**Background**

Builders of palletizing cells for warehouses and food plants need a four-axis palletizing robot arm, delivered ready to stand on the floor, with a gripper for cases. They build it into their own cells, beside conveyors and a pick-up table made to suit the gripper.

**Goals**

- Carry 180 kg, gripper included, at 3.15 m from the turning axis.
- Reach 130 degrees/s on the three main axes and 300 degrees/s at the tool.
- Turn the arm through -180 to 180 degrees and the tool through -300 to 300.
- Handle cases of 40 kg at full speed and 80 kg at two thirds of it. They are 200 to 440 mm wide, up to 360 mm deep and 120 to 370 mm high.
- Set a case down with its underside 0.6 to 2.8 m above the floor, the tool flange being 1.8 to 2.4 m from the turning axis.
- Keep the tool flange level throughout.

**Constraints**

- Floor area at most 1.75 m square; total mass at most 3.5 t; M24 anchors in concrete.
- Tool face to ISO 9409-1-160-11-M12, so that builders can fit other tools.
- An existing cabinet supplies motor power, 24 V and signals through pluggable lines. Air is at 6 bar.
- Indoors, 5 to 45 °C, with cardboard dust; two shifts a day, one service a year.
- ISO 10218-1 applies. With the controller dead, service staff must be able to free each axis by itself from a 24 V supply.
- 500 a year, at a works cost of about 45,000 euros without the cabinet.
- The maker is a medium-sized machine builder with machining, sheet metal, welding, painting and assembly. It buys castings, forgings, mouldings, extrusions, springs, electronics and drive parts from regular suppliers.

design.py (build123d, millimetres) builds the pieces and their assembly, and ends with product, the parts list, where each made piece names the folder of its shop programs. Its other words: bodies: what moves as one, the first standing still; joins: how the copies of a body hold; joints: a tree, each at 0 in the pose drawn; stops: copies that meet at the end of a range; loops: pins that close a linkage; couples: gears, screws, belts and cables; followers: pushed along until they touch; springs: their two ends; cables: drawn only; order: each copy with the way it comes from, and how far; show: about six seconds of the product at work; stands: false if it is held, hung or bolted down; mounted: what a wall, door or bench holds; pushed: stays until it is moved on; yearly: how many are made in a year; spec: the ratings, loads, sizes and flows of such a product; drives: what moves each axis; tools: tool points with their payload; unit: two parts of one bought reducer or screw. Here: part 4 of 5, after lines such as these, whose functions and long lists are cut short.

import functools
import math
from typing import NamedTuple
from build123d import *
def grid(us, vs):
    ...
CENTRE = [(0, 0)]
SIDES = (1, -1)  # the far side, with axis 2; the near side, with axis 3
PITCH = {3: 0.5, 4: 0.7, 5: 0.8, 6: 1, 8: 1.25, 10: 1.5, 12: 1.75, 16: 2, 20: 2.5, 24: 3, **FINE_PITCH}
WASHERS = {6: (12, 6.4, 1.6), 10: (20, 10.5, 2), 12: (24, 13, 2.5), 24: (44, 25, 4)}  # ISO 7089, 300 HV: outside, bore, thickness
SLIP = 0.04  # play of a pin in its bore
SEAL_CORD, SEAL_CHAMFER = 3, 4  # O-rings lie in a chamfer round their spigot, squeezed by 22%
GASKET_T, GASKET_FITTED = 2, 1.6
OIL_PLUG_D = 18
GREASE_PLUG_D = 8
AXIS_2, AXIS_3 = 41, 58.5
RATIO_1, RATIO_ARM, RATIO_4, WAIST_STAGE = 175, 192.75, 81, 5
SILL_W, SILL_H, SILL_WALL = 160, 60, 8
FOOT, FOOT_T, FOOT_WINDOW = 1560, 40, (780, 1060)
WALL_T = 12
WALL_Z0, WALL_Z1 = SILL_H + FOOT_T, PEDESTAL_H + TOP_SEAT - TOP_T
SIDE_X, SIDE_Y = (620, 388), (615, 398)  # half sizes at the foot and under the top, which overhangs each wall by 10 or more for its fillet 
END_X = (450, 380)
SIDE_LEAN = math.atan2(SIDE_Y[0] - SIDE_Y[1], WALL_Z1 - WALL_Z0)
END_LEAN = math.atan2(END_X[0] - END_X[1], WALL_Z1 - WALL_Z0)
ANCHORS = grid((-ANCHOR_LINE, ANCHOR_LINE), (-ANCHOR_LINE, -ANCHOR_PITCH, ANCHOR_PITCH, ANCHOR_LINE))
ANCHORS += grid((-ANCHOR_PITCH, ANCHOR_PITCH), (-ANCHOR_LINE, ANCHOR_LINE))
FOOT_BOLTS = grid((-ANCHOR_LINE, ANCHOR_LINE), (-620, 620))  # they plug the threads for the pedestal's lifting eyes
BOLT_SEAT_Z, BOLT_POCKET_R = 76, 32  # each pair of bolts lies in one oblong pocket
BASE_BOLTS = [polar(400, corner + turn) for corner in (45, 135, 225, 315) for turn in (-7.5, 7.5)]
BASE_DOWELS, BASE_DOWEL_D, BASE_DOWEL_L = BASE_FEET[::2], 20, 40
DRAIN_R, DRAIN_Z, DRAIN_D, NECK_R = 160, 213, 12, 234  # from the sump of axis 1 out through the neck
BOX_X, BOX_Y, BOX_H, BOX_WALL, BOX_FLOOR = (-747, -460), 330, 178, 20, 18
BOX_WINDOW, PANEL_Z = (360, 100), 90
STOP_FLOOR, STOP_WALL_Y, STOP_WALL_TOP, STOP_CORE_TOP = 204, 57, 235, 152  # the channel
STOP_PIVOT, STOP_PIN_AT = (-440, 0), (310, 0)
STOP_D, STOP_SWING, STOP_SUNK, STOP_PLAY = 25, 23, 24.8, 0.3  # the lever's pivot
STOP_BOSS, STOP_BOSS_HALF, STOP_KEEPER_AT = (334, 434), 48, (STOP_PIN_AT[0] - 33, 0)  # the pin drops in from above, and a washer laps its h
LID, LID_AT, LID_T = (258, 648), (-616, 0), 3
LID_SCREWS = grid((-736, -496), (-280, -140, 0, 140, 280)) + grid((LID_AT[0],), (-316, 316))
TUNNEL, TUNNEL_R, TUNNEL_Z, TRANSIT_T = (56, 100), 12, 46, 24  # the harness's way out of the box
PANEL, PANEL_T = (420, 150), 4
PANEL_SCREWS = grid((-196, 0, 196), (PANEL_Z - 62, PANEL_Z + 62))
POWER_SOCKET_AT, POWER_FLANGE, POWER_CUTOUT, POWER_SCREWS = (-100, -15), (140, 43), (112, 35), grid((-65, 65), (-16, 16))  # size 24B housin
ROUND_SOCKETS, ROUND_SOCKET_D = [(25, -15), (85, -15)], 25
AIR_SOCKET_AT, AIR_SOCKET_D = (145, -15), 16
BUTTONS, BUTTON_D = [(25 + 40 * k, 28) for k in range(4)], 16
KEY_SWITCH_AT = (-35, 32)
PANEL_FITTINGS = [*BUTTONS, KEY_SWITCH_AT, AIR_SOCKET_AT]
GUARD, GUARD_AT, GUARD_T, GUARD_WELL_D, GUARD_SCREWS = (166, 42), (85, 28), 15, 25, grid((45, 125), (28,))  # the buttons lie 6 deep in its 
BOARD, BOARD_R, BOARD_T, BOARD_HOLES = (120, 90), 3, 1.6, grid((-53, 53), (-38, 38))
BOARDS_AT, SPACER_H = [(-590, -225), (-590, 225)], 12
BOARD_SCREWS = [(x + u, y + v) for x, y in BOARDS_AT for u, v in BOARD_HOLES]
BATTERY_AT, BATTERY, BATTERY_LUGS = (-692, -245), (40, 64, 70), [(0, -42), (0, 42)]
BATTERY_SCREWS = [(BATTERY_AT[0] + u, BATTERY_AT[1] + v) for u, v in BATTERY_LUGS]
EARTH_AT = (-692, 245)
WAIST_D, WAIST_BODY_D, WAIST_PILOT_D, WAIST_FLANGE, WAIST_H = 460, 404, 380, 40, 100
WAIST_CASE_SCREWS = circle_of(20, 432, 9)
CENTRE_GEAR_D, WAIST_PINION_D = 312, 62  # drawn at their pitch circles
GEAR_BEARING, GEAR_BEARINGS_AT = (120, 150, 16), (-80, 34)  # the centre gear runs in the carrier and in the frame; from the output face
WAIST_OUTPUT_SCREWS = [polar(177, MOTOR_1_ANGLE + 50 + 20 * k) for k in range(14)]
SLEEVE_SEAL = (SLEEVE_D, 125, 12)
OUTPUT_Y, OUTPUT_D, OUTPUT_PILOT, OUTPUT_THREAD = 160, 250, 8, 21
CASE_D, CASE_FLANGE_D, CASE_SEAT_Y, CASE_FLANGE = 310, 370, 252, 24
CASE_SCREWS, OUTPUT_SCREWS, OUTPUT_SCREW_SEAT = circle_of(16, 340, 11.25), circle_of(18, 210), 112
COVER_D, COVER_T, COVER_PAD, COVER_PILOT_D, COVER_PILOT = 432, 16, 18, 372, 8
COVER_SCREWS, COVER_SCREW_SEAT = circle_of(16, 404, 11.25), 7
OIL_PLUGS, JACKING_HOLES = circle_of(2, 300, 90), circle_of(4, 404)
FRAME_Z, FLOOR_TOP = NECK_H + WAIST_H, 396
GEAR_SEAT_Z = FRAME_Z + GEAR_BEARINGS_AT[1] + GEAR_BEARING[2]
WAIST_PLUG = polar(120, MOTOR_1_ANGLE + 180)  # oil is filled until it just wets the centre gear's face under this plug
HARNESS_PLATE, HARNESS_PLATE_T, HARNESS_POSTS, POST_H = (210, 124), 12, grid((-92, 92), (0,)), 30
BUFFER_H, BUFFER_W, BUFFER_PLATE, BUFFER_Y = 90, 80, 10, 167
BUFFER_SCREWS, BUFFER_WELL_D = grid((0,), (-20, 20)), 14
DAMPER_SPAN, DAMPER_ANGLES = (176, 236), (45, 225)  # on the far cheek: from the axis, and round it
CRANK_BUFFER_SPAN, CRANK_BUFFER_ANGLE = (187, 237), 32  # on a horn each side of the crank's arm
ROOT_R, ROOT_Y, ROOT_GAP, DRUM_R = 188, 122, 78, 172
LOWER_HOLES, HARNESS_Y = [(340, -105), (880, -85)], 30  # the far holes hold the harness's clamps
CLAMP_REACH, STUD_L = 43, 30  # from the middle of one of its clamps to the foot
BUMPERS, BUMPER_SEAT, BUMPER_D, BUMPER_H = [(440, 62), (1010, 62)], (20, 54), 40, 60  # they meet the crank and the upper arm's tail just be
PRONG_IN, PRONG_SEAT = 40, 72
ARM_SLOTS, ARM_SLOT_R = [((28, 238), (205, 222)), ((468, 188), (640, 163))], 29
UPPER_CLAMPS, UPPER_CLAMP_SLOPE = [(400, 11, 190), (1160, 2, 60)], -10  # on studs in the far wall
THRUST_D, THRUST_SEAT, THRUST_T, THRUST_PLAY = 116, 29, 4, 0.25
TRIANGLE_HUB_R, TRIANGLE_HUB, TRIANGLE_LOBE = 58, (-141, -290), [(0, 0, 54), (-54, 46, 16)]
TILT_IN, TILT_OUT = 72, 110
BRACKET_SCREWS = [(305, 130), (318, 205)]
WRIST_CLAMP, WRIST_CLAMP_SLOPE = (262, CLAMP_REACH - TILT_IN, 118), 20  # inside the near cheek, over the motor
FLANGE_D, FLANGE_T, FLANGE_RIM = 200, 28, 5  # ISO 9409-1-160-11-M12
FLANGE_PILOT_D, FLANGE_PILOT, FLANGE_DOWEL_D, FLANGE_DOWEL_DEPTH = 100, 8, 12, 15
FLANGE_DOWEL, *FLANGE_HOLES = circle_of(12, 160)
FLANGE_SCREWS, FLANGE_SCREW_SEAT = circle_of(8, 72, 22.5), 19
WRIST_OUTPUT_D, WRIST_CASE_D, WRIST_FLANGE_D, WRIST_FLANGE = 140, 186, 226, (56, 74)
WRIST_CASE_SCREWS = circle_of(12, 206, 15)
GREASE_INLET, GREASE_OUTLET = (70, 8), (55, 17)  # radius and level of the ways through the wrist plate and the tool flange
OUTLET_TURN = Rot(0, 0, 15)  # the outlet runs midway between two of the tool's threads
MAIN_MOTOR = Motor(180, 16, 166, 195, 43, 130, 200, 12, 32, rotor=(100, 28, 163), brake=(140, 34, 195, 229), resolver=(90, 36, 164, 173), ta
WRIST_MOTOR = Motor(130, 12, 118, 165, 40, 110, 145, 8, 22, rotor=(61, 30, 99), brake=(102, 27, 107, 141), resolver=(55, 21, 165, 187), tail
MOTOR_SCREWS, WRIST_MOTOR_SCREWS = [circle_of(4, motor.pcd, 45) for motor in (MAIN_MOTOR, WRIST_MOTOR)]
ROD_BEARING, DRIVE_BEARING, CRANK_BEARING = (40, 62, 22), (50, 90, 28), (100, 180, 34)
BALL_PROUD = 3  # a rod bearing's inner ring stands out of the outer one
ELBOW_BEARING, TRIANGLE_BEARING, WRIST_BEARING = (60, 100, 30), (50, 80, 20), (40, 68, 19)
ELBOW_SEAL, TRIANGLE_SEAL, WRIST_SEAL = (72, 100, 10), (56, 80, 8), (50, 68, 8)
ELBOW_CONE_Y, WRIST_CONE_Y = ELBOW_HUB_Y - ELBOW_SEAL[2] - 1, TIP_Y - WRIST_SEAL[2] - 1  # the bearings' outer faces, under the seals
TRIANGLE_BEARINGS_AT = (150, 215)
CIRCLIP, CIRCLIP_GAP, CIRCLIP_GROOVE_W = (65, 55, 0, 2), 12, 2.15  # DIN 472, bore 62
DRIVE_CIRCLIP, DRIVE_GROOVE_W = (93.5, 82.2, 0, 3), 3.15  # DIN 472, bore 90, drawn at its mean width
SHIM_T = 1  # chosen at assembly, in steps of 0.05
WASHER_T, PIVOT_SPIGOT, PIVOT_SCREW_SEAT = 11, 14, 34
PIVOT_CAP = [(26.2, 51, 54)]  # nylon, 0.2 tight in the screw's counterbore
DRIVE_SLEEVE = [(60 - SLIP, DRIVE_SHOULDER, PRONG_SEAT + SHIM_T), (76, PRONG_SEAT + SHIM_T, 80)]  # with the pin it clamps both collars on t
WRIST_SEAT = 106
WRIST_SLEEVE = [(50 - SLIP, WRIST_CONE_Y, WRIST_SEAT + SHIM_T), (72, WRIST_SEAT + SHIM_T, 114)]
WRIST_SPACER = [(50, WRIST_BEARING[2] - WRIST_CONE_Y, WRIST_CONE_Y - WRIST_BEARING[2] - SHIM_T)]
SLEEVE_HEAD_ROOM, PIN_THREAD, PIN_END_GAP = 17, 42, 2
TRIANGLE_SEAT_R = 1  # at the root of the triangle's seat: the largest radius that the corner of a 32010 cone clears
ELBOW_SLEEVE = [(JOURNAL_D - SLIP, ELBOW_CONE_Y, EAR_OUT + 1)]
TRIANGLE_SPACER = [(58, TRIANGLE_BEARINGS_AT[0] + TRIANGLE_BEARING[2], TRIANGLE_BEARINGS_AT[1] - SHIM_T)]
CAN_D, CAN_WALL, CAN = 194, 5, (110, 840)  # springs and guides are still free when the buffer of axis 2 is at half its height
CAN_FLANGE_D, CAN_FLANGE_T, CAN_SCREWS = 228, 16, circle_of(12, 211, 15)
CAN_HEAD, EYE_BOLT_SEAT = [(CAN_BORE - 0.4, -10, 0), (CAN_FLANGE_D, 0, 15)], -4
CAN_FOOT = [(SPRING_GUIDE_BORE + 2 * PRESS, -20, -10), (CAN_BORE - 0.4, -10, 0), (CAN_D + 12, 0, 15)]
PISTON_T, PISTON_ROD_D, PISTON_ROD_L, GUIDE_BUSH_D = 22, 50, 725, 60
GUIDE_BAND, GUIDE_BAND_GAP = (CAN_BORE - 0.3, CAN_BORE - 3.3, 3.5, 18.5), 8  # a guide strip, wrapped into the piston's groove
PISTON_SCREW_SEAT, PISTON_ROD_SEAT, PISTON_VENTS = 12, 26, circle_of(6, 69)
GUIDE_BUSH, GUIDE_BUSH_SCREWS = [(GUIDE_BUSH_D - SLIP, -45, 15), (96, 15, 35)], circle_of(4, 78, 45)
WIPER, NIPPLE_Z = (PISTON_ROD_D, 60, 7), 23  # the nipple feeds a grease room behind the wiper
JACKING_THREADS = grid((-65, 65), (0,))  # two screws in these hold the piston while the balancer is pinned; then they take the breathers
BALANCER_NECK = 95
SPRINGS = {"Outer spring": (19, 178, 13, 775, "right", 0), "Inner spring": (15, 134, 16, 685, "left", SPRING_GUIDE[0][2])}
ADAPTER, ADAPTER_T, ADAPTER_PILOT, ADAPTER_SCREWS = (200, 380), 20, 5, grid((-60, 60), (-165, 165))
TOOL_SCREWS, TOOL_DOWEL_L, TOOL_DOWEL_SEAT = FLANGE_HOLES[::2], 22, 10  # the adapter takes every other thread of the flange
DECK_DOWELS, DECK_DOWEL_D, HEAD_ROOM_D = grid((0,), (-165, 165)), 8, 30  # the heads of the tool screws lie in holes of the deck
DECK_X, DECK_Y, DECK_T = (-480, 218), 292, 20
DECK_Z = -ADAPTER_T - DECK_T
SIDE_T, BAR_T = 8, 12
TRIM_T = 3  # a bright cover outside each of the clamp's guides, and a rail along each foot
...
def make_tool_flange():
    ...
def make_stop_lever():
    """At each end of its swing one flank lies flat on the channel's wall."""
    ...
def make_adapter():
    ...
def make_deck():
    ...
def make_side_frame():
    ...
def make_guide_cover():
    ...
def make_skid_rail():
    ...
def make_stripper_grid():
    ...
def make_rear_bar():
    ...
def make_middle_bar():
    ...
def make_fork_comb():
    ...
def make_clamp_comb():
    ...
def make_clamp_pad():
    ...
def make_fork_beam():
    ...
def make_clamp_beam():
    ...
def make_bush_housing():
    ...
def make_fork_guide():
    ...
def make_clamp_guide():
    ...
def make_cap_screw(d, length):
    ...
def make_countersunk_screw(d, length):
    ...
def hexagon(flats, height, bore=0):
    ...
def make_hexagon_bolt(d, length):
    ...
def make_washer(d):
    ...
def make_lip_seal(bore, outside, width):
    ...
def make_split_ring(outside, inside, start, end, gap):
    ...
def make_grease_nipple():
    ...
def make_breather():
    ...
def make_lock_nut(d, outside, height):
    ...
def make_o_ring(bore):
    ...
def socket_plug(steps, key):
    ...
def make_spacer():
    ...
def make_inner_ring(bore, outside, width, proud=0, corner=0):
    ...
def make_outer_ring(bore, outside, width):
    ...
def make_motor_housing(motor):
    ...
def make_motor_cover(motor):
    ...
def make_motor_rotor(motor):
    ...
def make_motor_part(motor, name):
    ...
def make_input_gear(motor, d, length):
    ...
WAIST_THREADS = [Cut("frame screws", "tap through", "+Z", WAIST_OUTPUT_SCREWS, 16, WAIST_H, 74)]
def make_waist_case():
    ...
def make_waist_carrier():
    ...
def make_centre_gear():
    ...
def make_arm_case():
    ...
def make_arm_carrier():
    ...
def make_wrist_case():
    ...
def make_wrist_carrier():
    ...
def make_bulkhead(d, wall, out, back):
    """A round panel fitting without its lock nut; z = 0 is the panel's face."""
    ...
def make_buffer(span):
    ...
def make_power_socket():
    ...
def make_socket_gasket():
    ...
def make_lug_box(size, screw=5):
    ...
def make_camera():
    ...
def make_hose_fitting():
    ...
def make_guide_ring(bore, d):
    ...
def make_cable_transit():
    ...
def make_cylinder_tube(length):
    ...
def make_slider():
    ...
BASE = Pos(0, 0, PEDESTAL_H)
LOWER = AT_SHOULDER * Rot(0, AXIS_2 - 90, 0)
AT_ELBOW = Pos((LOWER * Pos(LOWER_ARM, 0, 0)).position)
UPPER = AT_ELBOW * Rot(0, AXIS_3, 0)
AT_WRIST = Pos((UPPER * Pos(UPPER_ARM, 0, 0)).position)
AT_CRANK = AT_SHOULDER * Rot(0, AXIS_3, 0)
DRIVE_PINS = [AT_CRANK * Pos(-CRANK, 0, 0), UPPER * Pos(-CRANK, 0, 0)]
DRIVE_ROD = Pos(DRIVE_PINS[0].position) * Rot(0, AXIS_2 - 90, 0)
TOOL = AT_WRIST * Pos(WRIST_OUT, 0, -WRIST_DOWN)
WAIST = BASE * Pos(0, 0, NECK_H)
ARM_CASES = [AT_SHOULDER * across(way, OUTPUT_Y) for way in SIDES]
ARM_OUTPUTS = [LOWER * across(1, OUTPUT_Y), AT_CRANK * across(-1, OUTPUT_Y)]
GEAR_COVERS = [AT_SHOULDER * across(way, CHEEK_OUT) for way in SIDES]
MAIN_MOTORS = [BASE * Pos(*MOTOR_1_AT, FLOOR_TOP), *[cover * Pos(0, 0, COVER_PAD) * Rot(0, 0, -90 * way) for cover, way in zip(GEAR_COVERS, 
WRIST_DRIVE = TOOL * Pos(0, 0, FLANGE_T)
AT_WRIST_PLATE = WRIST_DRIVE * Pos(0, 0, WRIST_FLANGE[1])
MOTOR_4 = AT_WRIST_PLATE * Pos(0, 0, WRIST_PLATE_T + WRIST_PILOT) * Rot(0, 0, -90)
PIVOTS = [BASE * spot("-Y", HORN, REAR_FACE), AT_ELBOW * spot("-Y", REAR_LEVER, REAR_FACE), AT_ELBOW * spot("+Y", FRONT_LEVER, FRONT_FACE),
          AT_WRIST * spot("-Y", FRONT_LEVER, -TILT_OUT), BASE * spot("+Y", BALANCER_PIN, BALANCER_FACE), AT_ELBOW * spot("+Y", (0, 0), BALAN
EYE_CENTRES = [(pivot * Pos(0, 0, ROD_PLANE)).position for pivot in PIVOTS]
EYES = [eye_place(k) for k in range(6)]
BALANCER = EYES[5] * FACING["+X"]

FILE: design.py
PISTON_AT = (EYE_CENTRES[5] - EYE_CENTRES[4]).length - BALANCER_NECK - PISTON_ROD_L - PISTON_ROD_SEAT + PISTON_T  # its face under the springs
SPRING_FOOT = CAN[1] + CAN_FOOT[1][1]
SPRING_ENDS = {name: (PISTON_AT + seat, SPRING_FOOT - seat) for name, (*_, seat) in SPRINGS.items()}
AT_PISTON, AT_CAN_FOOT = BALANCER * Pos(0, 0, PISTON_AT - PISTON_T), BALANCER * Pos(0, 0, CAN[1])
AT_PANEL = BASE * Plane((BOX_X[0] - GASKET_FITTED, 0, PANEL_Z), x_dir=(0, -1, 0), z_dir=(-1, 0, 0)).location
ON_SEALS = AT_PANEL * Pos(0, 0, PANEL_T + GASKET_FITTED)
AT_POWER_SOCKET = ON_SEALS * Pos(*POWER_SOCKET_AT)
AT_STOP = BASE * Pos(*STOP_PIVOT, STOP_FLOOR)
BUFFERS = [BASE * seat for seat in DAMPER_SEATS] + [AT_CRANK * seat for seat in CRANK_BUFFER_SEATS]
AT_HARNESS = BASE * Pos(0, 0, FLOOR_TOP + POST_H)
AT_CAN_HEAD = BALANCER * Pos(0, 0, CAN[0]) * FACING["-Z"]
AT_AIR, AT_SIGNAL = [AT_WRIST * spot("+X", at, BRACKET_X[1]) for at in (AIR_AT, SIGNAL_AT)]
AT_STAY = AT_WRIST * Pos(BRACKET_X[1], *STAY_AT) * Rot(-STAY_SLOPE, 0, 0)
AT_RING = AT_STAY * Pos(STAY_OUT, STAY_LEG + 34, 0) * Rot(0, -RING_TURN, 0)
AT_HOSE = AT_WRIST * spot("+X", HOSE_AT, BRACKET_X[1]) * Rot(0, 0, FITTING_TURN)
HOSE_MOUTH = AT_HOSE * FITTING_BENT * Pos(0, 0, FITTING_MOUTH)
HARNESS_CLAMPS = [*[LOWER * Pos(x, HARNESS_Y, z) * FACING["-Z"] for x, z in LOWER_HOLES], *[UPPER * Pos(*at) * Rot(0, -UPPER_CLAMP_SLOPE, 0) * FACING["-Z"] for at in UPPER_CLAMPS],
                  AT_WRIST * Pos(*WRIST_CLAMP) * Rot(0, -WRIST_CLAMP_SLOPE, 0)]
ON_DECK = TOOL * Pos(0, 0, -ADAPTER_T)
FORK = TOOL * spot("+X", (0, FORK_Z), FORK_X)
CLAMP = TOOL * Pos(CLAMP_X, 0, CLAMP_Z)
FORKS = [FORK * Pos(0, 0, ahead) for ahead in FORK_BEAMS]
SLIDERS = [beam_place * spot("-Z", (0, 0), SLIDER_SEAT) for beam_place in (FORK, CLAMP)]
# Each shock absorber: its beam, the side that it looks to, its place, and where its face stands when the slide is at that end
END_STOPS = [(FORKS[0], "-Z", ABSORBERS[0], DECK_X[0] + BAR_T - FORK_X), (FORKS[1], "+Z", ABSORBERS[0], DECK_X[1] - FORK_STROKE - FORK_X - FORK_BEAMS[1]),
             (CLAMP, "-Z", ABSORBERS[1], MID_BAR_Z + BAR_T - CLAMP_Z - CLAMP_RANGE[0]), (CLAMP, "+Z", ABSORBERS[0], DECK_Z - CLAMP_Z - CLAMP_RANGE[1])]
AT_CAMERA = TOOL * Pos(CAMERA_AT[0], -DECK_Y, CAMERA_AT[1])
TRIMS = [TOOL * Pos(0, y, 0) for y in (DECK_Y + SIDE_T + TRIM_T, -DECK_Y - SIDE_T)]
AT_PHOTOCELLS = [TOOL * spot("+X", at, DECK_X[1] + BAR_T) for at in PHOTOCELLS]
SEAL_AT = Pos(0, 0, -1.3)
SQUEEZED = Pos(0, 0, -(GASKET_T + GASKET_FITTED) / 2)  # a gasket under its plate
AT_LID = BASE * Pos(0, 0, BOX_H + GASKET_FITTED)


def make_spring(which):
    (wire, outside, *_), (start, end) = SPRINGS[which], SPRING_ENDS[which]
    return tube(outside, outside - 2 * wire, 0, end - start)


def wall_place(turn, foot, lean):
    return Rot(0, 0, turn) * Pos(0, -foot, WALL_Z0 + WALL_T * math.sin(lean)) * Rot(90 - math.degrees(lean), 0, 0) * Pos(0, 0, -WALL_T)


def at_each(places, piece):
    return [place * piece for place in places]


def pattern(places, side, points, level):
    """The places of a hole pattern, on one or several frames."""
    return [place * spot(side, at, level) for place in (places if isinstance(places, list) else [places]) for at in points]


def stacked(places, *levels):
    return [place * Pos(0, 0, level) for place in (places if isinstance(places, list) else [places]) for level in levels]


ELBOW_BEARINGS = [AT_ELBOW * across(way, ELBOW_CONE_Y - ELBOW_BEARING[2]) for way in SIDES]
TRIANGLE_BEARINGS = [AT_ELBOW * across(-1, y) for y in TRIANGLE_BEARINGS_AT]
WRIST_BEARINGS = [AT_WRIST * across(way, WRIST_CONE_Y - WRIST_BEARING[2]) for way in SIDES]
DRIVE_BEARINGS = [pin * across(1, -DRIVE_BEARING[2] / 2) for pin in DRIVE_PINS]
GUIDE_SCREWS = [*pattern(TOOL, "+Z", CLAMP_SHAFTS, -ADAPTER_T), *pattern(TOOL, "-Z", CLAMP_SHAFTS, MID_BAR_Z),
                *pattern(TOOL, "+X", FORK_SHAFTS, DECK_X[1] + BAR_T), *pattern(TOOL, "-X", FORK_SHAFTS, DECK_X[0])]

if __name__ == "__main__":
    assembly = Compound(children=[
        *at_each([Rot(0, 0, 90 * k) * Pos(0, (SILL_W - FOOT) / 2, SILL_H / 2) for k in range(4)], make_sill()),  # Sill
        *at_each([Pos(*at) for at in ANCHORS], make_anchor_sleeve()),  # Anchor sleeve
        Pos(0, 0, SILL_H) * make_foot_plate(),  # Foot plate-1
        *at_each([Pos(*at, WALL_Z0) for at in FOOT_BOLTS], make_hexagon_bolt(20, 30)),  # Foot bolt
        *at_each([wall_place(turn, SIDE_Y[0], SIDE_LEAN) for turn in (0, 180)], make_side_wall()),  # Side wall
        *at_each([wall_place(turn, END_X[0], END_LEAN) for turn in (90, 270)], make_end_wall()),  # End wall
        Pos(0, 0, WALL_Z1) * make_top_plate(),  # Top plate-1
        *at_each(pattern(BASE, "+Z", BASE_DOWELS, -BASE_DOWEL_L / 2), shaft([(BASE_DOWEL_D, 0, BASE_DOWEL_L)])),  # Base dowel

        BASE * make_base(),  # Base-1
        *at_each(pattern(BASE, "+Z", BASE_BOLTS, BOLT_SEAT_Z), make_washer(24)),  # Base washer
        *at_each(pattern(BASE, "+Z", BASE_BOLTS, BOLT_SEAT_Z + WASHERS[24][2]), make_hexagon_bolt(24, 120)),  # Base bolt
        AT_LID * SQUEEZED * make_lid_gasket(),  # Lid gasket-1
        AT_LID * make_box_lid(),  # Box lid-1
        *at_each(pattern(AT_LID, "+Z", LID_SCREWS, LID_T), make_cap_screw(6, 14)),  # Lid screw
        AT_PANEL * SQUEEZED * make_panel_gasket(),  # Panel gasket-1
        AT_PANEL * make_connector_plate(),  # Connector plate-1
        *at_each(pattern(BASE, "-X", PANEL_SCREWS, BOX_X[0] - GASKET_FITTED - PANEL_T), make_cap_screw(6, 14)),  # Panel screw
        AT_POWER_SOCKET * SQUEEZED * make_socket_gasket(),  # Socket gasket-1
        AT_POWER_SOCKET * make_power_socket(),  # Power socket-1
        *at_each(pattern(AT_POWER_SOCKET, "+Z", POWER_SCREWS, 4), make_cap_screw(4, 10)),  # Socket screw
        *at_each(pattern(ON_SEALS * SQUEEZED, "+Z", ROUND_SOCKETS, 0), tube(ROUND_SOCKET_D + 8, ROUND_SOCKET_D, 0, GASKET_T)),  # Socket seal
        *at_each(pattern(ON_SEALS * SQUEEZED, "+Z", PANEL_FITTINGS, 0), tube(BUTTON_D + 8, BUTTON_D, 0, GASKET_T)),  # Panel seal
        *at_each([*pattern(ON_SEALS, "+Z", ROUND_SOCKETS, 0), AT_SIGNAL], make_bulkhead(ROUND_SOCKET_D, PANEL_T, 22, 20)),  # Signal socket
        *at_each(pattern(AT_PANEL, "-Z", ROUND_SOCKETS, 0) + pattern(AT_SIGNAL, "-Z", CENTRE, -BRACKET_T), hexagon(30, 4, ROUND_SOCKET_D)),  # Socket nut
        *at_each([ON_SEALS * Pos(*AIR_SOCKET_AT), AT_AIR], make_bulkhead(AIR_SOCKET_D, PANEL_T, 20, 20)),  # Air coupling
        *at_each(pattern(ON_SEALS, "+Z", BUTTONS, 0), make_bulkhead(BUTTON_D, PANEL_T, 7, 26)),  # Brake button
        ON_SEALS * Pos(*KEY_SWITCH_AT) * make_bulkhead(BUTTON_D, PANEL_T, 12, 26),  # Key switch-1
        AT_PANEL * Pos(0, 0, PANEL_T) * make_button_guard(),  # Button guard-1
        *at_each(pattern(AT_PANEL, "+Z", GUARD_SCREWS, PANEL_T + GUARD_T), make_cap_screw(4, 20)),  # Guard screw
        *at_each(pattern(AT_PANEL, "-Z", PANEL_FITTINGS, 0) + pattern(AT_AIR, "-Z", CENTRE, -BRACKET_T), hexagon(20, 4, BUTTON_D)),  # Panel nut
        *at_each(pattern(BASE, "+Z", BOARD_SCREWS, BOX_FLOOR), make_spacer()),  # Board spacer
        BASE * Pos(*BOARDS_AT[0], BOX_FLOOR + SPACER_H) * make_board(),  # Measurement board-1
        BASE * Pos(*BOARDS_AT[1], BOX_FLOOR + SPACER_H) * make_board(),  # Brake board-1
        *at_each(pattern(BASE, "+Z", BOARD_SCREWS, BOX_FLOOR + SPACER_H + BOARD_T), make_cap_screw(4, 8)),  # Board screw
        BASE * Pos(*BATTERY_AT, BOX_FLOOR) * make_lug_box(BATTERY, 4),  # Battery-1
        *at_each(pattern(BASE, "+Z", BATTERY_SCREWS, BOX_FLOOR + LUG_T), make_cap_screw(4, 12)),  # Battery screw
        BASE * Pos(*EARTH_AT, BOX_FLOOR) * make_washer(6),  # Earth washer-1
        BASE * Pos(*EARTH_AT, BOX_FLOOR + 1.6) * make_cap_screw(6, 8),  # Earth screw-1
        *at_each([BASE * spot("+X", (0, TUNNEL_Z), BOX_X[1] - 40) * Rot(0, 0, 180), AT_HARNESS * Pos(0, 0, (HARNESS_PLATE_T - TRANSIT_T) / 2)], make_cable_transit()),  # Cable grommet
        AT_STOP * make_stop_lever(),  # Stop lever-1
        AT_STOP * Pos(0, 0, -STOP_SUNK) * socket_plug([(20, -27, 0), (STOP_D - SLIP, 0, 50.2), (36, 50.2, 66.2)], 12),  # Stop lever screw-1
        BASE * spot("+Y", (0, DRAIN_Z), NECK_R - 1) * socket_plug([(OIL_PLUG_D, -10, 0)], 8),  # Drain plug-1

        WAIST * Pos(0, 0, -6) * make_cable_sleeve(),  # Cable sleeve-1
        WAIST * make_waist_case(),  # Waist reducer case-1
        WAIST * make_waist_carrier(),  # Waist reducer carrier-1
        *at_each(stacked(WAIST, 4, 38), tube(350, 300.04, 0, 22)),  # Waist main bearing
        WAIST * Pos(0, 0, 62) * tube(350, 300.04, 0, 10),  # Waist lip seal-1
        WAIST * Pos(0, 0, WAIST_H) * make_centre_gear(),  # Waist centre gear-1
        WAIST * Pos(0, 0, WAIST_H + GEAR_BEARINGS_AT[0]) * tube(GEAR_BEARING[1], GEAR_BEARING[0], 0, GEAR_BEARING[2]),  # Waist gear bearing-1
        WAIST * Pos(0, 0, WAIST_H + GEAR_BEARINGS_AT[1]) * make_inner_ring(*GEAR_BEARING),  # Centre bearing inner-1
        WAIST * Pos(0, 0, WAIST_H + GEAR_BEARINGS_AT[1]) * make_outer_ring(*GEAR_BEARING),  # Centre bearing outer-1
        MAIN_MOTORS[0] * make_input_gear(MAIN_MOTOR, WAIST_PINION_D, 56),  # Waist input gear-1
        *at_each(pattern(WAIST, "+Z", WAIST_CASE_SCREWS, WAIST_FLANGE), make_cap_screw(12, 60)),  # Waist case screw
        BASE * make_frame(),  # Frame-1
        *at_each(pattern(BASE, "+Z", WAIST_OUTPUT_SCREWS, FLOOR_TOP), make_cap_screw(16, 80)),  # Frame screw
        BASE * Pos(0, 0, GEAR_SEAT_Z + 1) * make_lip_seal(*SLEEVE_SEAL),  # Sleeve lip seal-1
        *at_each(pattern(BASE, "+Z", HARNESS_POSTS, FLOOR_TOP), tube(16, 8.4, 0, POST_H)),  # Harness post
        AT_HARNESS * make_harness_plate(),  # Harness plate-1
        *at_each(pattern(AT_HARNESS, "+Z", HARNESS_POSTS, HARNESS_PLATE_T), make_cap_screw(8, 55)),  # Harness screw
        BASE * Pos(*STOP_PIN_AT, STOP_BOSS[1]) * make_stop_pin(),  # Stop pin-1
        BASE * Pos(*STOP_KEEPER_AT, STOP_BOSS[1]) * make_washer(12),  # Stop pin washer-1
        BASE * Pos(*STOP_KEEPER_AT, STOP_BOSS[1] + WASHERS[12][2]) * make_cap_screw(12, 25),  # Stop pin screw-1
        *at_each(BUFFERS[:2], make_buffer(DAMPER_SPAN)),  # Damper
        *at_each(pattern(BUFFERS, "+Z", BUFFER_SCREWS, BUFFER_PLATE), make_cap_screw(8, 25)),  # Damper screw

        *at_each(ARM_CASES, make_arm_case()),  # Arm reducer case
        *at_each(ARM_OUTPUTS, make_arm_carrier()),  # Arm reducer carrier
        *at_each(stacked(ARM_CASES, 30, 100), tube(286, OUTPUT_D, 0, 26)),  # Arm main bearing
        *at_each(stacked(ARM_CASES, 15), tube(286, OUTPUT_D, 0, 12)),  # Arm lip seal
        *at_each(pattern(ARM_CASES, "+Z", CASE_SCREWS, CASE_SEAT_Y + CASE_FLANGE - OUTPUT_Y), make_cap_screw(12, 45)),  # Arm case screw
        *at_each(pattern(ARM_OUTPUTS, "+Z", OUTPUT_SCREWS, OUTPUT_SCREW_SEAT), make_cap_screw(16, 130)),  # Arm output screw
        *at_each([cover * SEAL_AT for cover in GEAR_COVERS], make_o_ring(COVER_PILOT_D)),  # Cover seal
        *at_each(GEAR_COVERS, make_gear_cover()),  # Gear cover
        *at_each(pattern(GEAR_COVERS, "+Z", COVER_SCREWS, COVER_SCREW_SEAT), make_cap_screw(10, 25)),  # Cover screw
        *at_each(pattern(GEAR_COVERS, "+Z", OIL_PLUGS, COVER_PAD) + [BASE * Pos(*WAIST_PLUG, FLOOR_TOP)], socket_plug([(OIL_PLUG_D, -12, 0), (23, 0, 4)], 8)),  # Oil plug
        *at_each(MAIN_MOTORS[1:], make_input_gear(MAIN_MOTOR, 50, 80)),  # Arm input gear
        *at_each([motor * SEAL_AT for motor in MAIN_MOTORS], make_o_ring(MAIN_MOTOR.spigot)),  # Motor seal
        *at_each(MAIN_MOTORS, make_motor_housing(MAIN_MOTOR)),  # Motor housing
        *at_each(MAIN_MOTORS, make_motor_part(MAIN_MOTOR, "stator")),  # Motor stator
        *at_each(MAIN_MOTORS, make_motor_rotor(MAIN_MOTOR)),  # Motor rotor
        *at_each(stacked(MAIN_MOTORS, 2, MAIN_MOTOR.length - 21), make_motor_part(MAIN_MOTOR, "bearing")),  # Motor bearing
        *at_each(MAIN_MOTORS, make_motor_part(MAIN_MOTOR, "brake")),  # Motor brake
        *at_each(MAIN_MOTORS, make_motor_part(MAIN_MOTOR, "resolver")),  # Motor resolver
        *at_each(MAIN_MOTORS, make_motor_cover(MAIN_MOTOR)),  # Motor cover
        *at_each(pattern(MAIN_MOTORS, "+Z", MOTOR_SCREWS, MAIN_MOTOR.flange_t), make_cap_screw(12, 30)),  # Motor screw

        LOWER * make_lower_arm(),  # Lower arm-1
        *at_each([LOWER * Pos(*at, seat) for at, seat in zip(BUMPERS, BUMPER_SEAT)], shaft([(8, -12, 0), (BUMPER_D, 0, BUMPER_H)])),  # Bumper
        *at_each(HARNESS_CLAMPS, make_guide_ring(*HARNESS_CLAMP)),  # Harness clamp
        *at_each(pattern(HARNESS_CLAMPS[2:4], "-Y", CENTRE, -CLAMP_REACH - STUD_L / 2) + pattern(HARNESS_CLAMPS[4], "+Y", CENTRE, STUD_L / 2 - CLAMP_REACH), socket_plug([(8, -STUD_L, 0)], 4)),  # Clamp stud
        *at_each(pattern(LOWER, "+Y", LOWER_HOLES, 117), socket_plug([(8, -60, 0)], 4)),  # Clamp post
        AT_CRANK * make_crank(),  # Crank-1
        *at_each(BUFFERS[2:], make_buffer(CRANK_BUFFER_SPAN)),  # Crank buffer
        AT_CRANK * across(1, -ROOT_Y) * make_inner_ring(*CRANK_BEARING),  # Crank bearing inner-1
        AT_CRANK * across(1, -ROOT_Y) * make_outer_ring(*CRANK_BEARING),  # Crank bearing outer-1
        DRIVE_ROD * make_drive_rod(),  # Drive rod-1
        *at_each(DRIVE_BEARINGS, make_inner_ring(*DRIVE_BEARING)),  # Drive bearing inner
        *at_each(DRIVE_BEARINGS, make_outer_ring(*DRIVE_BEARING)),  # Drive bearing outer
        *at_each(stacked(DRIVE_BEARINGS, -DRIVE_CIRCLIP[3]), make_split_ring(*DRIVE_CIRCLIP, CIRCLIP_GAP)),  # Drive circlip
        *at_each([pin * across(way, THRUST_SEAT) for pin in DRIVE_PINS for way in SIDES], make_thrust_washer()),  # Thrust washer
        *at_each([pin * across(way, 0) for pin in DRIVE_PINS for way in SIDES], make_thrust_collar()),  # Thrust collar
        *at_each([pin * across(-1, PRONG_SEAT) for pin in DRIVE_PINS], tube(75, 60.1, 0, SHIM_T)),  # Drive shim
        *at_each([pin * across(-1, 0) for pin in DRIVE_PINS], make_drive_sleeve()),  # Drive sleeve
        *at_each([pin * across(1, 0) for pin in DRIVE_PINS], make_drive_pin()),  # Drive pin
        *at_each([pin * across(-1, DRIVE_SLEEVE[-1][2] - SLEEVE_HEAD_ROOM) for pin in DRIVE_PINS], make_cap_screw(16, 50)),  # Drive pin screw

        UPPER * make_upper_arm(),  # Upper arm-1
        *at_each(ELBOW_BEARINGS, make_inner_ring(*ELBOW_BEARING)),  # Elbow bearing inner
        *at_each(ELBOW_BEARINGS, make_outer_ring(*ELBOW_BEARING)),  # Elbow bearing outer
        *at_each(stacked(ELBOW_BEARINGS, ELBOW_BEARING[2] + 1), make_lip_seal(*ELBOW_SEAL)),  # Elbow seal
        AT_ELBOW * across(-1, 0) * make_elbow_shaft(),  # Elbow shaft-1
        AT_ELBOW * across(-1, 0) * make_elbow_sleeve(),  # Elbow sleeve-1
        AT_ELBOW * across(-1, ELBOW_SLEEVE[0][2]) * make_lock_nut(60, 80, 11),  # Elbow nut-1
        AT_ELBOW * make_triangle(),  # Triangle-1
        *at_each(TRIANGLE_BEARINGS, make_inner_ring(*TRIANGLE_BEARING, corner=TRIANGLE_SEAT_R + 0.2)),  # Triangle bearing inner
        *at_each(TRIANGLE_BEARINGS, make_outer_ring(*TRIANGLE_BEARING)),  # Triangle bearing outer
        AT_ELBOW * across(-1, 0) * make_triangle_spacer(),  # Triangle spacer-1
        AT_ELBOW * across(-1, TRIANGLE_SPACER[0][2]) * tube(62, 50.1, 0, SHIM_T),  # Triangle shim-1
        AT_ELBOW * across(-1, -TRIANGLE_HUB[0]) * make_lip_seal(*TRIANGLE_SEAL),  # Triangle seal-1
        TRIANGLE_BEARINGS[1] * Pos(0, 0, TRIANGLE_BEARING[2]) * make_lock_nut(45, 65, 12),  # Triangle nut-1
        AT_ELBOW * across(-1, -TRIANGLE_HUB[1]) * make_triangle_cap(),  # Triangle cap-1
        *at_each(EYES[:4], make_rod_eye()),  # Rod eye
        EYES[0] * make_lower_rod(),  # Lower rod-1
        EYES[2] * make_upper_rod(),  # Upper rod-1
        *at_each(PIVOTS, make_support_washer()),  # Support washer

        *at_each(stacked(PIVOTS, WASHER_T + BALL_PROUD), make_inner_ring(*ROD_BEARING, BALL_PROUD)),  # Rod bearing inner
        *at_each(stacked(PIVOTS, WASHER_T + BALL_PROUD), make_outer_ring(*ROD_BEARING)),  # Rod bearing outer
        *at_each(stacked(PIVOTS, WASHER_T + BALL_PROUD - CIRCLIP[3]), make_split_ring(*CIRCLIP, CIRCLIP_GAP)),  # Eye circlip
        *at_each(PIVOTS, make_pivot_pin()),  # Pivot pin
        *at_each(stacked(PIVOTS, PIVOT_SCREW_SEAT), make_cap_screw(16, 70)),  # Pivot screw
        *at_each(PIVOTS, shaft(PIVOT_CAP)),  # Pivot cap

        *at_each(EYES[4:], make_balancer_eye()),  # Balancer eye
        BALANCER * make_balancer_can(),  # Balancer can-1
        BALANCER * Pos(0, 0, CAN[0]) * make_can_flange(),  # Can flange-1
        AT_CAN_HEAD * make_can_head(),  # Can head-1
        *at_each(pattern(AT_CAN_HEAD, "+Z", CAN_SCREWS, CAN_HEAD[-1][2]), make_cap_screw(8, 30)),  # Can screw
        AT_CAN_HEAD * spot("-Z", (0, 0), EYE_BOLT_SEAT) * make_hexagon_bolt(24, 55),  # Eye bolt-1
        *at_each(pattern(AT_CAN_HEAD, "+Z", JACKING_THREADS, CAN_HEAD[-1][2]), make_breather()),  # Breather
        AT_CAN_FOOT * make_can_foot(),  # Can foot-1
        AT_CAN_FOOT * make_guide_bush(),  # Guide bush-1
        *at_each(pattern(AT_CAN_FOOT, "+Z", GUIDE_BUSH_SCREWS, GUIDE_BUSH[-1][2]), make_cap_screw(6, 30)),  # Guide bush screw
        AT_CAN_FOOT * Pos(0, 0, GUIDE_BUSH[-1][2] - WIPER[2]) * make_lip_seal(*WIPER),  # Rod wiper-1
        AT_CAN_FOOT * spot("+X", (0, NIPPLE_Z), GUIDE_BUSH[-1][0] / 2) * make_grease_nipple(),  # Grease nipple-1
        AT_PISTON * make_piston(),  # Piston-1
        AT_PISTON * make_split_ring(*GUIDE_BAND, GUIDE_BAND_GAP),  # Piston guide ring-1
        AT_PISTON * Pos(0, 0, PISTON_ROD_SEAT) * make_piston_rod(),  # Piston rod-1
        AT_PISTON * spot("-Z", (0, 0), PISTON_SCREW_SEAT) * make_cap_screw(16, 50),  # Piston screw-1
        *at_each([BALANCER * Pos(0, 0, PISTON_AT), BALANCER * spot("-Z", (0, 0), SPRING_FOOT)], make_spring_guide()),  # Spring guide
        BALANCER * Pos(0, 0, SPRING_ENDS["Outer spring"][0]) * make_spring("Outer spring"),  # Outer spring-1
        BALANCER * Pos(0, 0, SPRING_ENDS["Inner spring"][0]) * make_spring("Inner spring"),  # Inner spring-1

        AT_WRIST * make_tilt_housing(),  # Tilt housing-1
        *at_each(WRIST_BEARINGS, make_inner_ring(*WRIST_BEARING)),  # Wrist bearing inner
        *at_each(WRIST_BEARINGS, make_outer_ring(*WRIST_BEARING)),  # Wrist bearing outer
        *at_each(stacked(WRIST_BEARINGS, WRIST_BEARING[2] + 1), make_lip_seal(*WRIST_SEAL)),  # Wrist pivot seal
        AT_WRIST * across(1, 0) * make_wrist_spacer(),  # Wrist spacer-1
        AT_WRIST * across(1, WRIST_SPACER[0][2]) * tube(50, 40.1, 0, SHIM_T),  # Preload shim-1
        AT_WRIST * across(1, WRIST_SEAT) * tube(63, 50.1, 0, SHIM_T),  # Fork shim-1
        AT_WRIST * across(-1, 0) * make_wrist_pin(),  # Wrist pin-1
        AT_WRIST * across(1, 0) * make_wrist_sleeve(),  # Wrist sleeve-1
        AT_WRIST * across(1, WRIST_SLEEVE[-1][2] - SLEEVE_HEAD_ROOM) * make_cap_screw(16, 50),  # Wrist pin screw-1
        WRIST_DRIVE * make_wrist_case(),  # Wrist reducer case-1
        WRIST_DRIVE * make_wrist_carrier(),  # Wrist reducer carrier-1
        *at_each(stacked(WRIST_DRIVE, 20, 50), tube(168, WRIST_OUTPUT_D, 0, 14)),  # Wrist main bearing
        WRIST_DRIVE * Pos(0, 0, 9) * tube(168, WRIST_OUTPUT_D, 0, 10),  # Wrist lip seal-1
        MOTOR_4 * make_input_gear(WRIST_MOTOR, 40, 62),  # Wrist input gear-1
        *at_each(pattern(WRIST_DRIVE, "-Z", WRIST_CASE_SCREWS, WRIST_FLANGE[0]), make_cap_screw(8, 50)),  # Wrist case screw
        AT_WRIST_PLATE * make_wrist_plate(),  # Wrist plate-1
        MOTOR_4 * SEAL_AT * make_o_ring(WRIST_MOTOR.spigot),  # Wrist motor seal-1
        MOTOR_4 * make_motor_housing(WRIST_MOTOR),  # Wrist motor housing-1
        MOTOR_4 * make_motor_part(WRIST_MOTOR, "stator"),  # Wrist motor stator-1
        MOTOR_4 * make_motor_rotor(WRIST_MOTOR),  # Wrist motor rotor-1
        *at_each(stacked(MOTOR_4, 2, WRIST_MOTOR.length - 21), make_motor_part(WRIST_MOTOR, "bearing")),  # Wrist motor bearing
        MOTOR_4 * make_motor_part(WRIST_MOTOR, "brake"),  # Wrist motor brake-1
        MOTOR_4 * make_motor_part(WRIST_MOTOR, "resolver"),  # Wrist motor resolver-1
        MOTOR_4 * make_motor_cover(WRIST_MOTOR),  # Wrist motor cover-1
        *at_each(pattern(MOTOR_4, "+Z", WRIST_MOTOR_SCREWS, WRIST_MOTOR.flange_t), make_cap_screw(8, 25)),  # Wrist motor screw
        TOOL * make_tool_flange(),  # Tool flange-1
        *at_each([AT_WRIST_PLATE * spot("+Y", (0, GREASE_INLET[1]), WRIST_FLANGE_D / 2), TOOL * OUTLET_TURN * spot("-X", (0, GREASE_OUTLET[1]), -FLANGE_D / 2)], socket_plug([(GREASE_PLUG_D, -8, 0)], 4)),  # Grease plug
        *at_each(pattern(TOOL, "-Z", FLANGE_SCREWS, FLANGE_SCREW_SEAT), make_cap_screw(10, 25)),  # Flange screw
        AT_WRIST * make_hose_bracket(),  # Hose bracket-1
        *at_each(pattern(AT_WRIST, "+Y", BRACKET_SCREWS, BRACKET_T - TILT_IN), make_cap_screw(8, 20)),  # Bracket screw
        AT_HOSE * make_hose_fitting(),  # Hose fitting-1
        AT_HOSE * Pos(0, 0, -BRACKET_T - 5) * hexagon(38, 5, HOSE_THREAD),  # Hose nut-1
        AT_STAY * make_hose_stay(),  # Hose stay-1
        *at_each(stacked(AT_STAY * FACING["+X"], 0, -BRACKET_T - 10.8), hexagon(18, 10.8, STAY_D)),  # Stay nut
        AT_RING * make_guide_ring(*HOSE_RING),  # Hose ring-1

        TOOL * make_adapter(),  # Adapter-1
        TOOL * Pos(*FLANGE_DOWEL, -TOOL_DOWEL_SEAT) * shaft([(FLANGE_DOWEL_D, 0, TOOL_DOWEL_L)]),  # Tool dowel-1
        *at_each(pattern(TOOL, "-Z", TOOL_SCREWS, -ADAPTER_T), make_washer(12)),  # Tool washer
        *at_each(pattern(TOOL, "-Z", TOOL_SCREWS, -ADAPTER_T - WASHERS[12][2]), make_cap_screw(12, 45)),  # Tool screw
        *at_each(pattern(TOOL, "+Z", ADAPTER_SCREWS, ADAPTER_PILOT), make_washer(10)),  # Adapter washer
        *at_each(pattern(TOOL, "+Z", ADAPTER_SCREWS, ADAPTER_PILOT + WASHERS[10][2]), make_cap_screw(10, 50)),  # Adapter screw
        *at_each(pattern(ON_DECK, "+Z", DECK_DOWELS, -10), shaft([(DECK_DOWEL_D, 0, 20)])),  # Deck dowel
        TOOL * Pos(0, 0, DECK_Z) * make_deck(),  # Deck-1
        *at_each([TOOL * Pos(0, y, 0) for y in (DECK_Y + SIDE_T, -DECK_Y)], make_side_frame()),  # Side frame
        *at_each([TOOL * across(way, DECK_Y + SIDE_T, at) for way in SIDES for at in SIDE_SCREWS], make_cap_screw(6, 20)),  # Side screw
        *at_each(TRIMS, make_guide_cover()),  # Guide cover
        *at_each(TRIMS, make_skid_rail()),  # Skid rail
        *at_each([TOOL * across(way, DECK_Y + SIDE_T + TRIM_T, at) for way in SIDES for at in GUIDE_COVER_SCREWS + SKID_SCREWS], make_cap_screw(5, 10)),  # Trim screw
        *at_each([TOOL * across(way, DECK_Y + SIDE_T + TRIM_T, KNOB_AT) for way in SIDES], shaft([(8, -10, 0), (18, 0, 6), (40, 6, 16)])),  # Cover knob
        TOOL * Pos(DECK_X[1], 0, 0) * make_stripper_grid(),  # Stripper grid-1
        *at_each(pattern(TOOL, "+X", GRID_TOP_SCREWS, DECK_X[1] + BAR_T), make_cap_screw(6, 25)),  # Grid screw
        TOOL * Pos(DECK_X[0], 0, 0) * make_rear_bar(),  # Rear bar-1
        TOOL * Pos(0, 0, MID_BAR_Z) * make_middle_bar(),  # Middle bar-1
        *at_each(stacked(GUIDE_SCREWS, -0.04), make_countersunk_screw(8, 30)),  # Guide screw
        *at_each(pattern(TOOL, "+X", FORK_SHAFTS[::2], FORK_START), make_fork_guide()),  # Fork guide
        *at_each(pattern(TOOL, "+Z", CLAMP_SHAFTS[::2], CLAMP_START), make_clamp_guide()),  # Clamp guide
        TOOL * spot("+X", FORK_SHAFTS[1], FORK_START) * make_cylinder_tube(FORK_SPAN),  # Fork cylinder-1
        TOOL * spot("+Z", CLAMP_SHAFTS[1], CLAMP_START) * make_cylinder_tube(CLAMP_SPAN),  # Clamp cylinder-1
        SLIDERS[0] * make_slider(),  # Fork slider-1
        SLIDERS[1] * make_slider(),  # Clamp slider-1
        *at_each(pattern(SLIDERS, "+Z", SLIDER_SCREWS, 0), socket_plug([(6, -11, 0), (8, 0, SLIDER_SEAT), (13, SLIDER_SEAT, SLIDER_SEAT + 5.5)], 4)),  # Slider screw
        *at_each([place * spot(side, at, face) for place, side, at, face in END_STOPS], shaft([(ABSORBER_D, -ABSORBER_L, 0)])),  # Shock absorber
        *at_each([place * spot(side, at, BEAM_T * (side == "+Z")) for place, side, at, _ in END_STOPS], hexagon(19, 6, ABSORBER_D)),  # Absorber nut
        *at_each(FORKS, make_fork_beam()),  # Fork beam
        CLAMP * make_clamp_beam(),  # Clamp beam-1
        *at_each(pattern([*FORKS, CLAMP], "+Z", GUIDES, BEAM_T - BUSH[1]) + pattern(CLAMP, "+Z", GUIDES, BEAM_T + HOUSING_L - BUSH[1]), tube(BUSH[0], GUIDE_D + SLIP, 0, BUSH[1])),  # Linear bush
        *at_each(pattern(CLAMP, "+Z", GUIDES, BEAM_T), make_bush_housing()),  # Bush housing
        *at_each(pattern(CLAMP, "+Z", BUSH_SCREWS, BEAM_T + HOUSING_FOOT), make_cap_screw(5, 16)),  # Bush screw
        TOOL * Pos(FORK_X, 0, FORK_Z - BEAM_W / 2 - COMB_T) * make_fork_comb(),  # Fork comb-1
        CLAMP * Pos(CLAMP_LIP - COMB_SPINE, 0, -COMB_T) * make_clamp_comb(),  # Clamp comb-1
        *at_each(pattern(CLAMP, "-Z", grid((CLAMP_TIP - CLAMP_X - CLAMP_PAD[0] / 2 - 4,), TINE_YS), -COMB_T), make_clamp_pad()),  # Clamp pad
        *at_each(stacked(pattern(FORKS, "+X", FORK_BEAM_CUTS[-1].at, BEAM_W / 2 + COMB_T), -0.04), make_countersunk_screw(8, 30)),  # Fork screw
        *at_each(pattern(CLAMP, "-Z", CLAMP_BEAM_CUTS[-1].at, -COMB_T), make_cap_screw(8, 30)),  # Comb screw
        ON_DECK * Pos(*VALVES_AT) * make_lug_box(VALVES),  # Valve block-1
        ON_DECK * Pos(*MODULE_AT) * make_lug_box(MODULE),  # Input module-1
        ON_DECK * Pos(*JUNCTION_AT) * make_lug_box(JUNCTION),  # Sensor junction box-1
        ON_DECK * Pos(*HOSE_END_AT) * make_lug_box(HOSE_END),  # Hose socket-1
        *at_each(AT_PHOTOCELLS, make_lug_box(PHOTOCELL)),  # Photocell
        *at_each(pattern(ON_DECK, "+Z", DECK_LUGS, LUG_T) + pattern(TOOL, "+X", PHOTOCELL_SCREWS, DECK_X[1] + BAR_T + LUG_T), make_cap_screw(5, 16)),  # Box screw
        AT_CAMERA * make_camera(),  # Camera-1
        *at_each(pattern(AT_CAMERA, "+Y", CAMERA_HOLES, LUG_T), make_cap_screw(5, 14)),  # Camera screw
        TOOL * make_hood(),  # Hood-1
        *at_each([TOOL * Pos(0, y, 0) for y in (DECK_Y + SIDE_T + HOOD_T, -DECK_Y - SIDE_T)], make_hood_end()),  # Hood end
        *at_each([TOOL * across(way, DECK_Y + SIDE_T + HOOD_T, at) for way in SIDES for at in HOOD_SCREWS], make_cap_screw(5, 10)),  # Hood screw
    ])


def copies(name, *numbers):
    return [f"{name}-{number}" for number in numbers]


def run(name, last, first=1):
    return copies(name, *range(first, last + 1))


def nth(number, *names):
    return [f"{name}-{number}" for name in names]


def one(*names):
    return nth(1, *names)


def point(place, x=0, y=0, z=0):
    return [round(value, 4) for value in (place * Pos(x, y, z)).position]


def heading(place, x=0, y=0, z=0):
    return [round(value, 6) for value in ((place * Pos(x, y, z)).position - place.position).normalized()]


def made(material, finish, *names):
    return {name: {"folder": name.lower().replace(" ", "_"), "material": material, "finish": finish} for name in names}


def bought(what, finish, grams, material="steel", **more):
    return {"bought": what, "finish": finish, "material": material, "grams": grams, **more}


def thread(male, d, z0, z1, pitch=None):
    return {"male": male, "d": d, "pitch": pitch or PITCH[d], "from": [0, 0, z0], "to": [0, 0, z1]}


def tapped(cuts):
    return [{"male": False, "d": cut.d, "pitch": PITCH[cut.d], "from": point(spot(cut.side, at, cut.top)), "to": point(spot(cut.side, at, cut.floor))} for cut in cuts for at in cut.at]


def bearing(name, what, grams):
    return {f"{name} {ring}": bought(what, "steel", round(grams * share)) for ring, share in (("inner", 0.5), ("outer", 0.5))}


def motor_pieces(prefix, what, finish, grams):
    shares = {"housing": (0.2, finish), "stator": (0.38, "copper"), "rotor": (0.22, "steel"), "bearing": (0.012, "steel"), "brake": (0.14, "blackened steel"), "resolver": (0.011, "steel"), "cover": (0.025, finish)}
    return {f"{prefix} {part}": bought(what, look, round(grams * share)) for part, (share, look) in shares.items()}


def motor_parts(number, prefix="Motor"):
    return nth(number, *[f"{prefix} {part}" for part in ("housing", "stator", "brake", "resolver", "cover")]) + copies(f"{prefix} bearing", 2 * number - 1, 2 * number)


def pivot_parts(*numbers):
    return [name for number in numbers for name in nth(number, "Support washer", "Rod bearing inner", "Pivot pin", "Pivot screw", "Pivot cap")]


def eye_parts(*numbers):
    return [name for number in numbers for name in nth(number, "Rod bearing outer", "Eye circlip")]


def drive_pin_parts(number):
    return nth(number, "Drive bearing inner", "Drive pin", "Drive sleeve", "Drive shim", "Drive pin screw") + copies("Thrust collar", 2 * number - 1, 2 * number)


UP, DOWN, FAR, NEAR, FRONT, BACK = [0, 0, 1], [0, 0, -1], [0, 1, 0], [0, -1, 0], [1, 0, 0], [-1, 0, 0]
HEAD_END, FOOT_END = heading(BALANCER, z=-1), heading(BALANCER, z=1)


def put(what, way=UP, travel=100):
    return {"put": [what] if isinstance(what, str) else what, "from": way, "travel": travel}


def group(name, first, *steps):
    return {"group": name, "steps": [{"put": [first] if isinstance(first, str) else first}, *steps]}


def hinge(name, on, moves, at, axis=FAR, **more):
    return {"name": name, "type": "hinge", "on": on, "moves": moves, "at": list(at), "axis": axis, **more}


def rings(name, number):
    return nth(number, f"{name} inner", f"{name} outer")


def fit_motor(number, gear, way):
    against, cover = [-value for value in way], f"Motor cover-{number}"
    uncovered = [name for name in motor_parts(number) if name != cover]  # the shaft's tail stands on an anvil while the gear goes on, which spares the bearings
    return [group(f"motor {number}", uncovered + nth(number, "Motor rotor"), put(f"Motor seal-{number}", against), put(gear, against), put(cover, way)),
            put(f"@motor {number}", way), put(run("Motor screw", 4 * number, 4 * number - 3), way, 40)]


def output_screws(number):
    return run("Arm output screw", len(OUTPUT_SCREWS) * number, len(OUTPUT_SCREWS) * (number - 1) + 1)


def fit_arm_drive(number, way):
    return [put(nth(number, "Arm reducer case", "Arm reducer carrier", "Arm lip seal") + copies("Arm main bearing", 2 * number - 1, 2 * number), way, 220),
            put(run("Arm case screw", 16 * number, 16 * number - 15), way), put(output_screws(number), way, 200),
            put(f"Cover seal-{number}", way), put(f"Gear cover-{number}", way), put(run("Cover screw", 16 * number, 16 * number - 15), way),
            put(copies("Oil plug", 2 * number - 1, 2 * number), way), *fit_motor(number + 1, f"Arm input gear-{number}", way)]


def fit_buffer(name, number):
    way = heading(BUFFERS[number - 1], z=1)
    return [put(name, way, 40), put(copies("Damper screw", 2 * number - 1, 2 * number), way, 110)]


def through_slot(name, at):
    """Into the upper arm by its front slot, and along it."""
    x, z = [sum(values) / 2 for values in zip(*ARM_SLOTS[1])]
    return {"put": [name], "path": [[0, -12, 0], point(Rot(0, AXIS_3, 0), x - at[0], 0, z - at[2]), [0, -150, 0]]}


def fit_absorber(number, way):
    return [put(name, way, 150) for name in nth(number, "Shock absorber", "Absorber nut")]


def fill_eyes(*numbers):
    return [put(what, heading(PIVOTS[number - 1], z=-1), 60) for number in numbers for what in (rings("Rod bearing", number), *nth(number, "Eye circlip", "Support washer"))]


def pin_eyes(*numbers):
    return [put(f"{name}-{number}", heading(PIVOTS[number - 1], z=1)) for number in numbers for name in ("Pivot pin", "Pivot screw", "Pivot cap")]


ORANGE, SLATE, GREY, BLACK, BRIGHT = "#f2610c paint", "#2b303a paint", "#b9bcc0 paint", "#1d1d20 paint", "aluminium"
WAIST_REDUCER = f"hollow cycloidal reducer, RV-320C type, 3136 N m, 7840 N m peak, tilting 20.6 kN m and 39 kN m for a moment, ratio {RATIO_1} with its centre and input gears"
ARM_REDUCER = f"cycloidal reducer, RV-500N type, 4900 N m, 12250 N m peak, 24500 N m for a moment, ratio {RATIO_ARM}"
WRIST_REDUCER = f"cycloidal reducer, RV-80E type, greased, 784 N m, 1960 N m peak, ratio {RATIO_4}"
FORK_CYLINDER, CLAMP_CYLINDER = [f"rodless air cylinder, bore {CYLINDER_BORE}, stroke {stroke}, 6 bar, magnet coupling of 920 N, with switches" for stroke in (FORK_STROKE, CLAMP_RANGE[1] - CLAMP_RANGE[0])]
SCREWS = {"Lid screw": "M6x14", "Panel screw": "M6x14", "Socket screw": "M4x10", "Board screw": "M4x8", "Battery screw": "M4x12", "Earth screw": "M6x8",
          "Waist case screw": "M12x60", "Frame screw": "M16x80", "Stop pin screw": "M12x25", "Damper screw": "M8x25", "Arm case screw": "M12x45",
          "Arm output screw": "M16x130", "Cover screw": "M10x25", "Motor screw": "M12x30", "Drive pin screw": "M16x50", "Pivot screw": "M16x70",
          "Piston screw": "M16x50", "Wrist pin screw": "M16x50", "Wrist case screw": "M8x50", "Wrist motor screw": "M8x25", "Flange screw": "M10x25",
          "Bracket screw": "M8x20", "Tool screw": "M12x45", "Adapter screw": "M10x50", "Side screw": "M6x20", "Grid screw": "M6x25", "Guard screw": "M4x20",
          "Can screw": "M8x30", "Guide bush screw": "M6x30", "Camera screw": "M5x14",
          "Comb screw": "M8x30", "Box screw": "M5x16", "Hood screw": "M5x10", "Trim screw": "M5x10", "Harness screw": "M8x55", "Bush screw": "M5x16"}  # class 12.9, set with thread locker
SCREW_FINISHES = {**dict.fromkeys(("Waist case screw", "Frame screw", "Cover screw", "Motor screw", "Can screw"), {"finish": ORANGE}),
                  **dict.fromkeys(("Side screw", "Grid screw", "Trim screw", "Camera screw", "Lid screw"), {"finish": "zinc steel"})}

PIECES = {
    **made("mild steel S235", SLATE, "Sill", "Anchor sleeve", "Foot plate", "Side wall", "End wall", "Top plate"),
    **made("ductile iron", ORANGE, "Base", "Frame", "Gear cover", "Lower arm", "Crank", "Drive rod", "Upper arm", "Triangle", "Tilt housing"),
    **made("cast steel", ORANGE, "Rod eye", "Balancer eye"),
    **made("structural steel S355", ORANGE, "Lower rod", "Upper rod", "Balancer can", "Can flange", "Can head", "Can foot"),
    **made("wear steel 450 HB", ORANGE, "Stop lever"),
    **made("steel C45", "chrome", "Piston rod"),
    **made("alloy steel 42CrMo4", ORANGE, "Pivot pin", "Drive pin", "Drive sleeve", "Wrist pin", "Wrist sleeve"),
    **made("alloy steel 42CrMo4", "blackened steel", "Elbow shaft", "Elbow sleeve"),
    **made("alloy steel 42CrMo4", "zinc steel", "Stop pin"),
    **made("steel C45", "blackened steel", "Support washer", "Piston", "Tool flange", "Triangle spacer", "Wrist spacer"),
    **made("steel C45", "zinc steel", "Cable sleeve"),
    **made("steel C45", ORANGE, "Wrist plate"),
    **made("aluminium 6061-T6", ORANGE, "Triangle cap", "Harness plate"),
    **made("phosphor bronze", "bronze", "Guide bush"),
    **made("acetal (POM)", "white plastic", "Spring guide"),
    **made("spring steel", "blackened steel", *SPRINGS),
    **made("aluminium 5052-H32", GREY, "Box lid", "Connector plate", "Button guard"),
    **made("rubber NBR", "black rubber", "Panel gasket", "Lid gasket"),
    **made("FR4", "green", "Measurement board", "Brake board"),
    **made("stainless steel 304", "stainless steel", "Hose bracket", "Hose stay", "Fork comb"),
    **made("aluminium 6061-T6", "#96918c anodised aluminium", "Adapter", "Deck", "Side frame", "Stripper grid", "Rear bar", "Middle bar", "Fork beam", "Clamp beam"),
    **made("aluminium 6061-T6", "#3a3638 paint", "Clamp comb"),
    **made("hardened shaft steel", "chrome", "Fork guide", "Clamp guide"),
    **made("aluminium 5052-H32", "#38383f paint", "Hood", "Hood end"),
    **made("steel C45", "blackened steel", "Thrust collar"),
    **made("acetal (POM)", "black plastic", "Thrust washer"),
    **made("rubber NBR", "black rubber", "Clamp pad"),
    **made("aluminium 5052-H32", "#c4c6ca anodised aluminium", "Guide cover", "Skid rail"),
    **made("aluminium 6061-T6", "#96918c anodised aluminium", "Bush housing"),
    **{name: {"bought": f"ISO4762 {size}", **SCREW_FINISHES.get(name, {})} for name, size in SCREWS.items()},
    "Base bolt": {"bought": "ISO4017 M24x120", "finish": "zinc steel"}, "Foot bolt": {"bought": "ISO4017 M20x30", "finish": "zinc steel"},
    "Base washer": {"bought": "ISO7089 M24"}, "Guide screw": {"bought": "ISO10642 M8x30"}, "Fork screw": {"bought": "ISO10642 M8x30"},
    "Base dowel": {"bought": f"ISO2338 {BASE_DOWEL_D}x{BASE_DOWEL_L}"}, "Tool dowel": {"bought": f"ISO2338 {FLANGE_DOWEL_D}x{TOOL_DOWEL_L}"}, "Deck dowel": {"bought": f"ISO2338 {DECK_DOWEL_D}x20"},
    "Earth washer": {"bought": "ISO7089 M6"}, "Stop pin washer": {"bought": "ISO7089 M12"},
    "Tool washer": {"bought": "ISO7089 M12"}, "Adapter washer": {"bought": "ISO7089 M10"}, "Stay nut": {"bought": "ISO4032 M12"},
    "Clamp post": {"bought": "ISO4026 M8x60"}, "Clamp stud": {"bought": f"ISO4026 M8x{STUD_L}"},
    "Grease plug": {"bought": f"ISO4026 M{GREASE_PLUG_D}x8"}, "Eye bolt": {"bought": "ISO4017 M24x55"},
    "Cover seal": {"bought": f"ORING {COVER_PILOT_D}x{SEAL_CORD}"}, "Motor seal": {"bought": f"ORING {MAIN_MOTOR.spigot}x{SEAL_CORD}"},
    "Wrist motor seal": {"bought": f"ORING {WRIST_MOTOR.spigot}x{SEAL_CORD}"},
    "Waist reducer case": bought(WAIST_REDUCER, ORANGE, 29000), "Waist reducer carrier": bought(WAIST_REDUCER, ORANGE, 50000, threads=tapped(WAIST_THREADS)),
    "Waist main bearing": bought(WAIST_REDUCER, "steel", 4000), "Waist lip seal": bought(WAIST_REDUCER, "black rubber", 300, "rubber NBR"),
    "Waist centre gear": bought(WAIST_REDUCER, "steel", 16000), "Waist input gear": bought(WAIST_REDUCER, "steel", 600), "Waist gear bearing": bought(WAIST_REDUCER, "steel", 650),
    "Arm reducer case": bought(ARM_REDUCER, ORANGE, 15500), "Arm reducer carrier": bought(ARM_REDUCER, "steel", 35600),
    "Arm main bearing": bought(ARM_REDUCER, "steel", 2600), "Arm lip seal": bought(ARM_REDUCER, "black rubber", 200, "rubber NBR"), "Arm input gear": bought(ARM_REDUCER, "steel", 700),
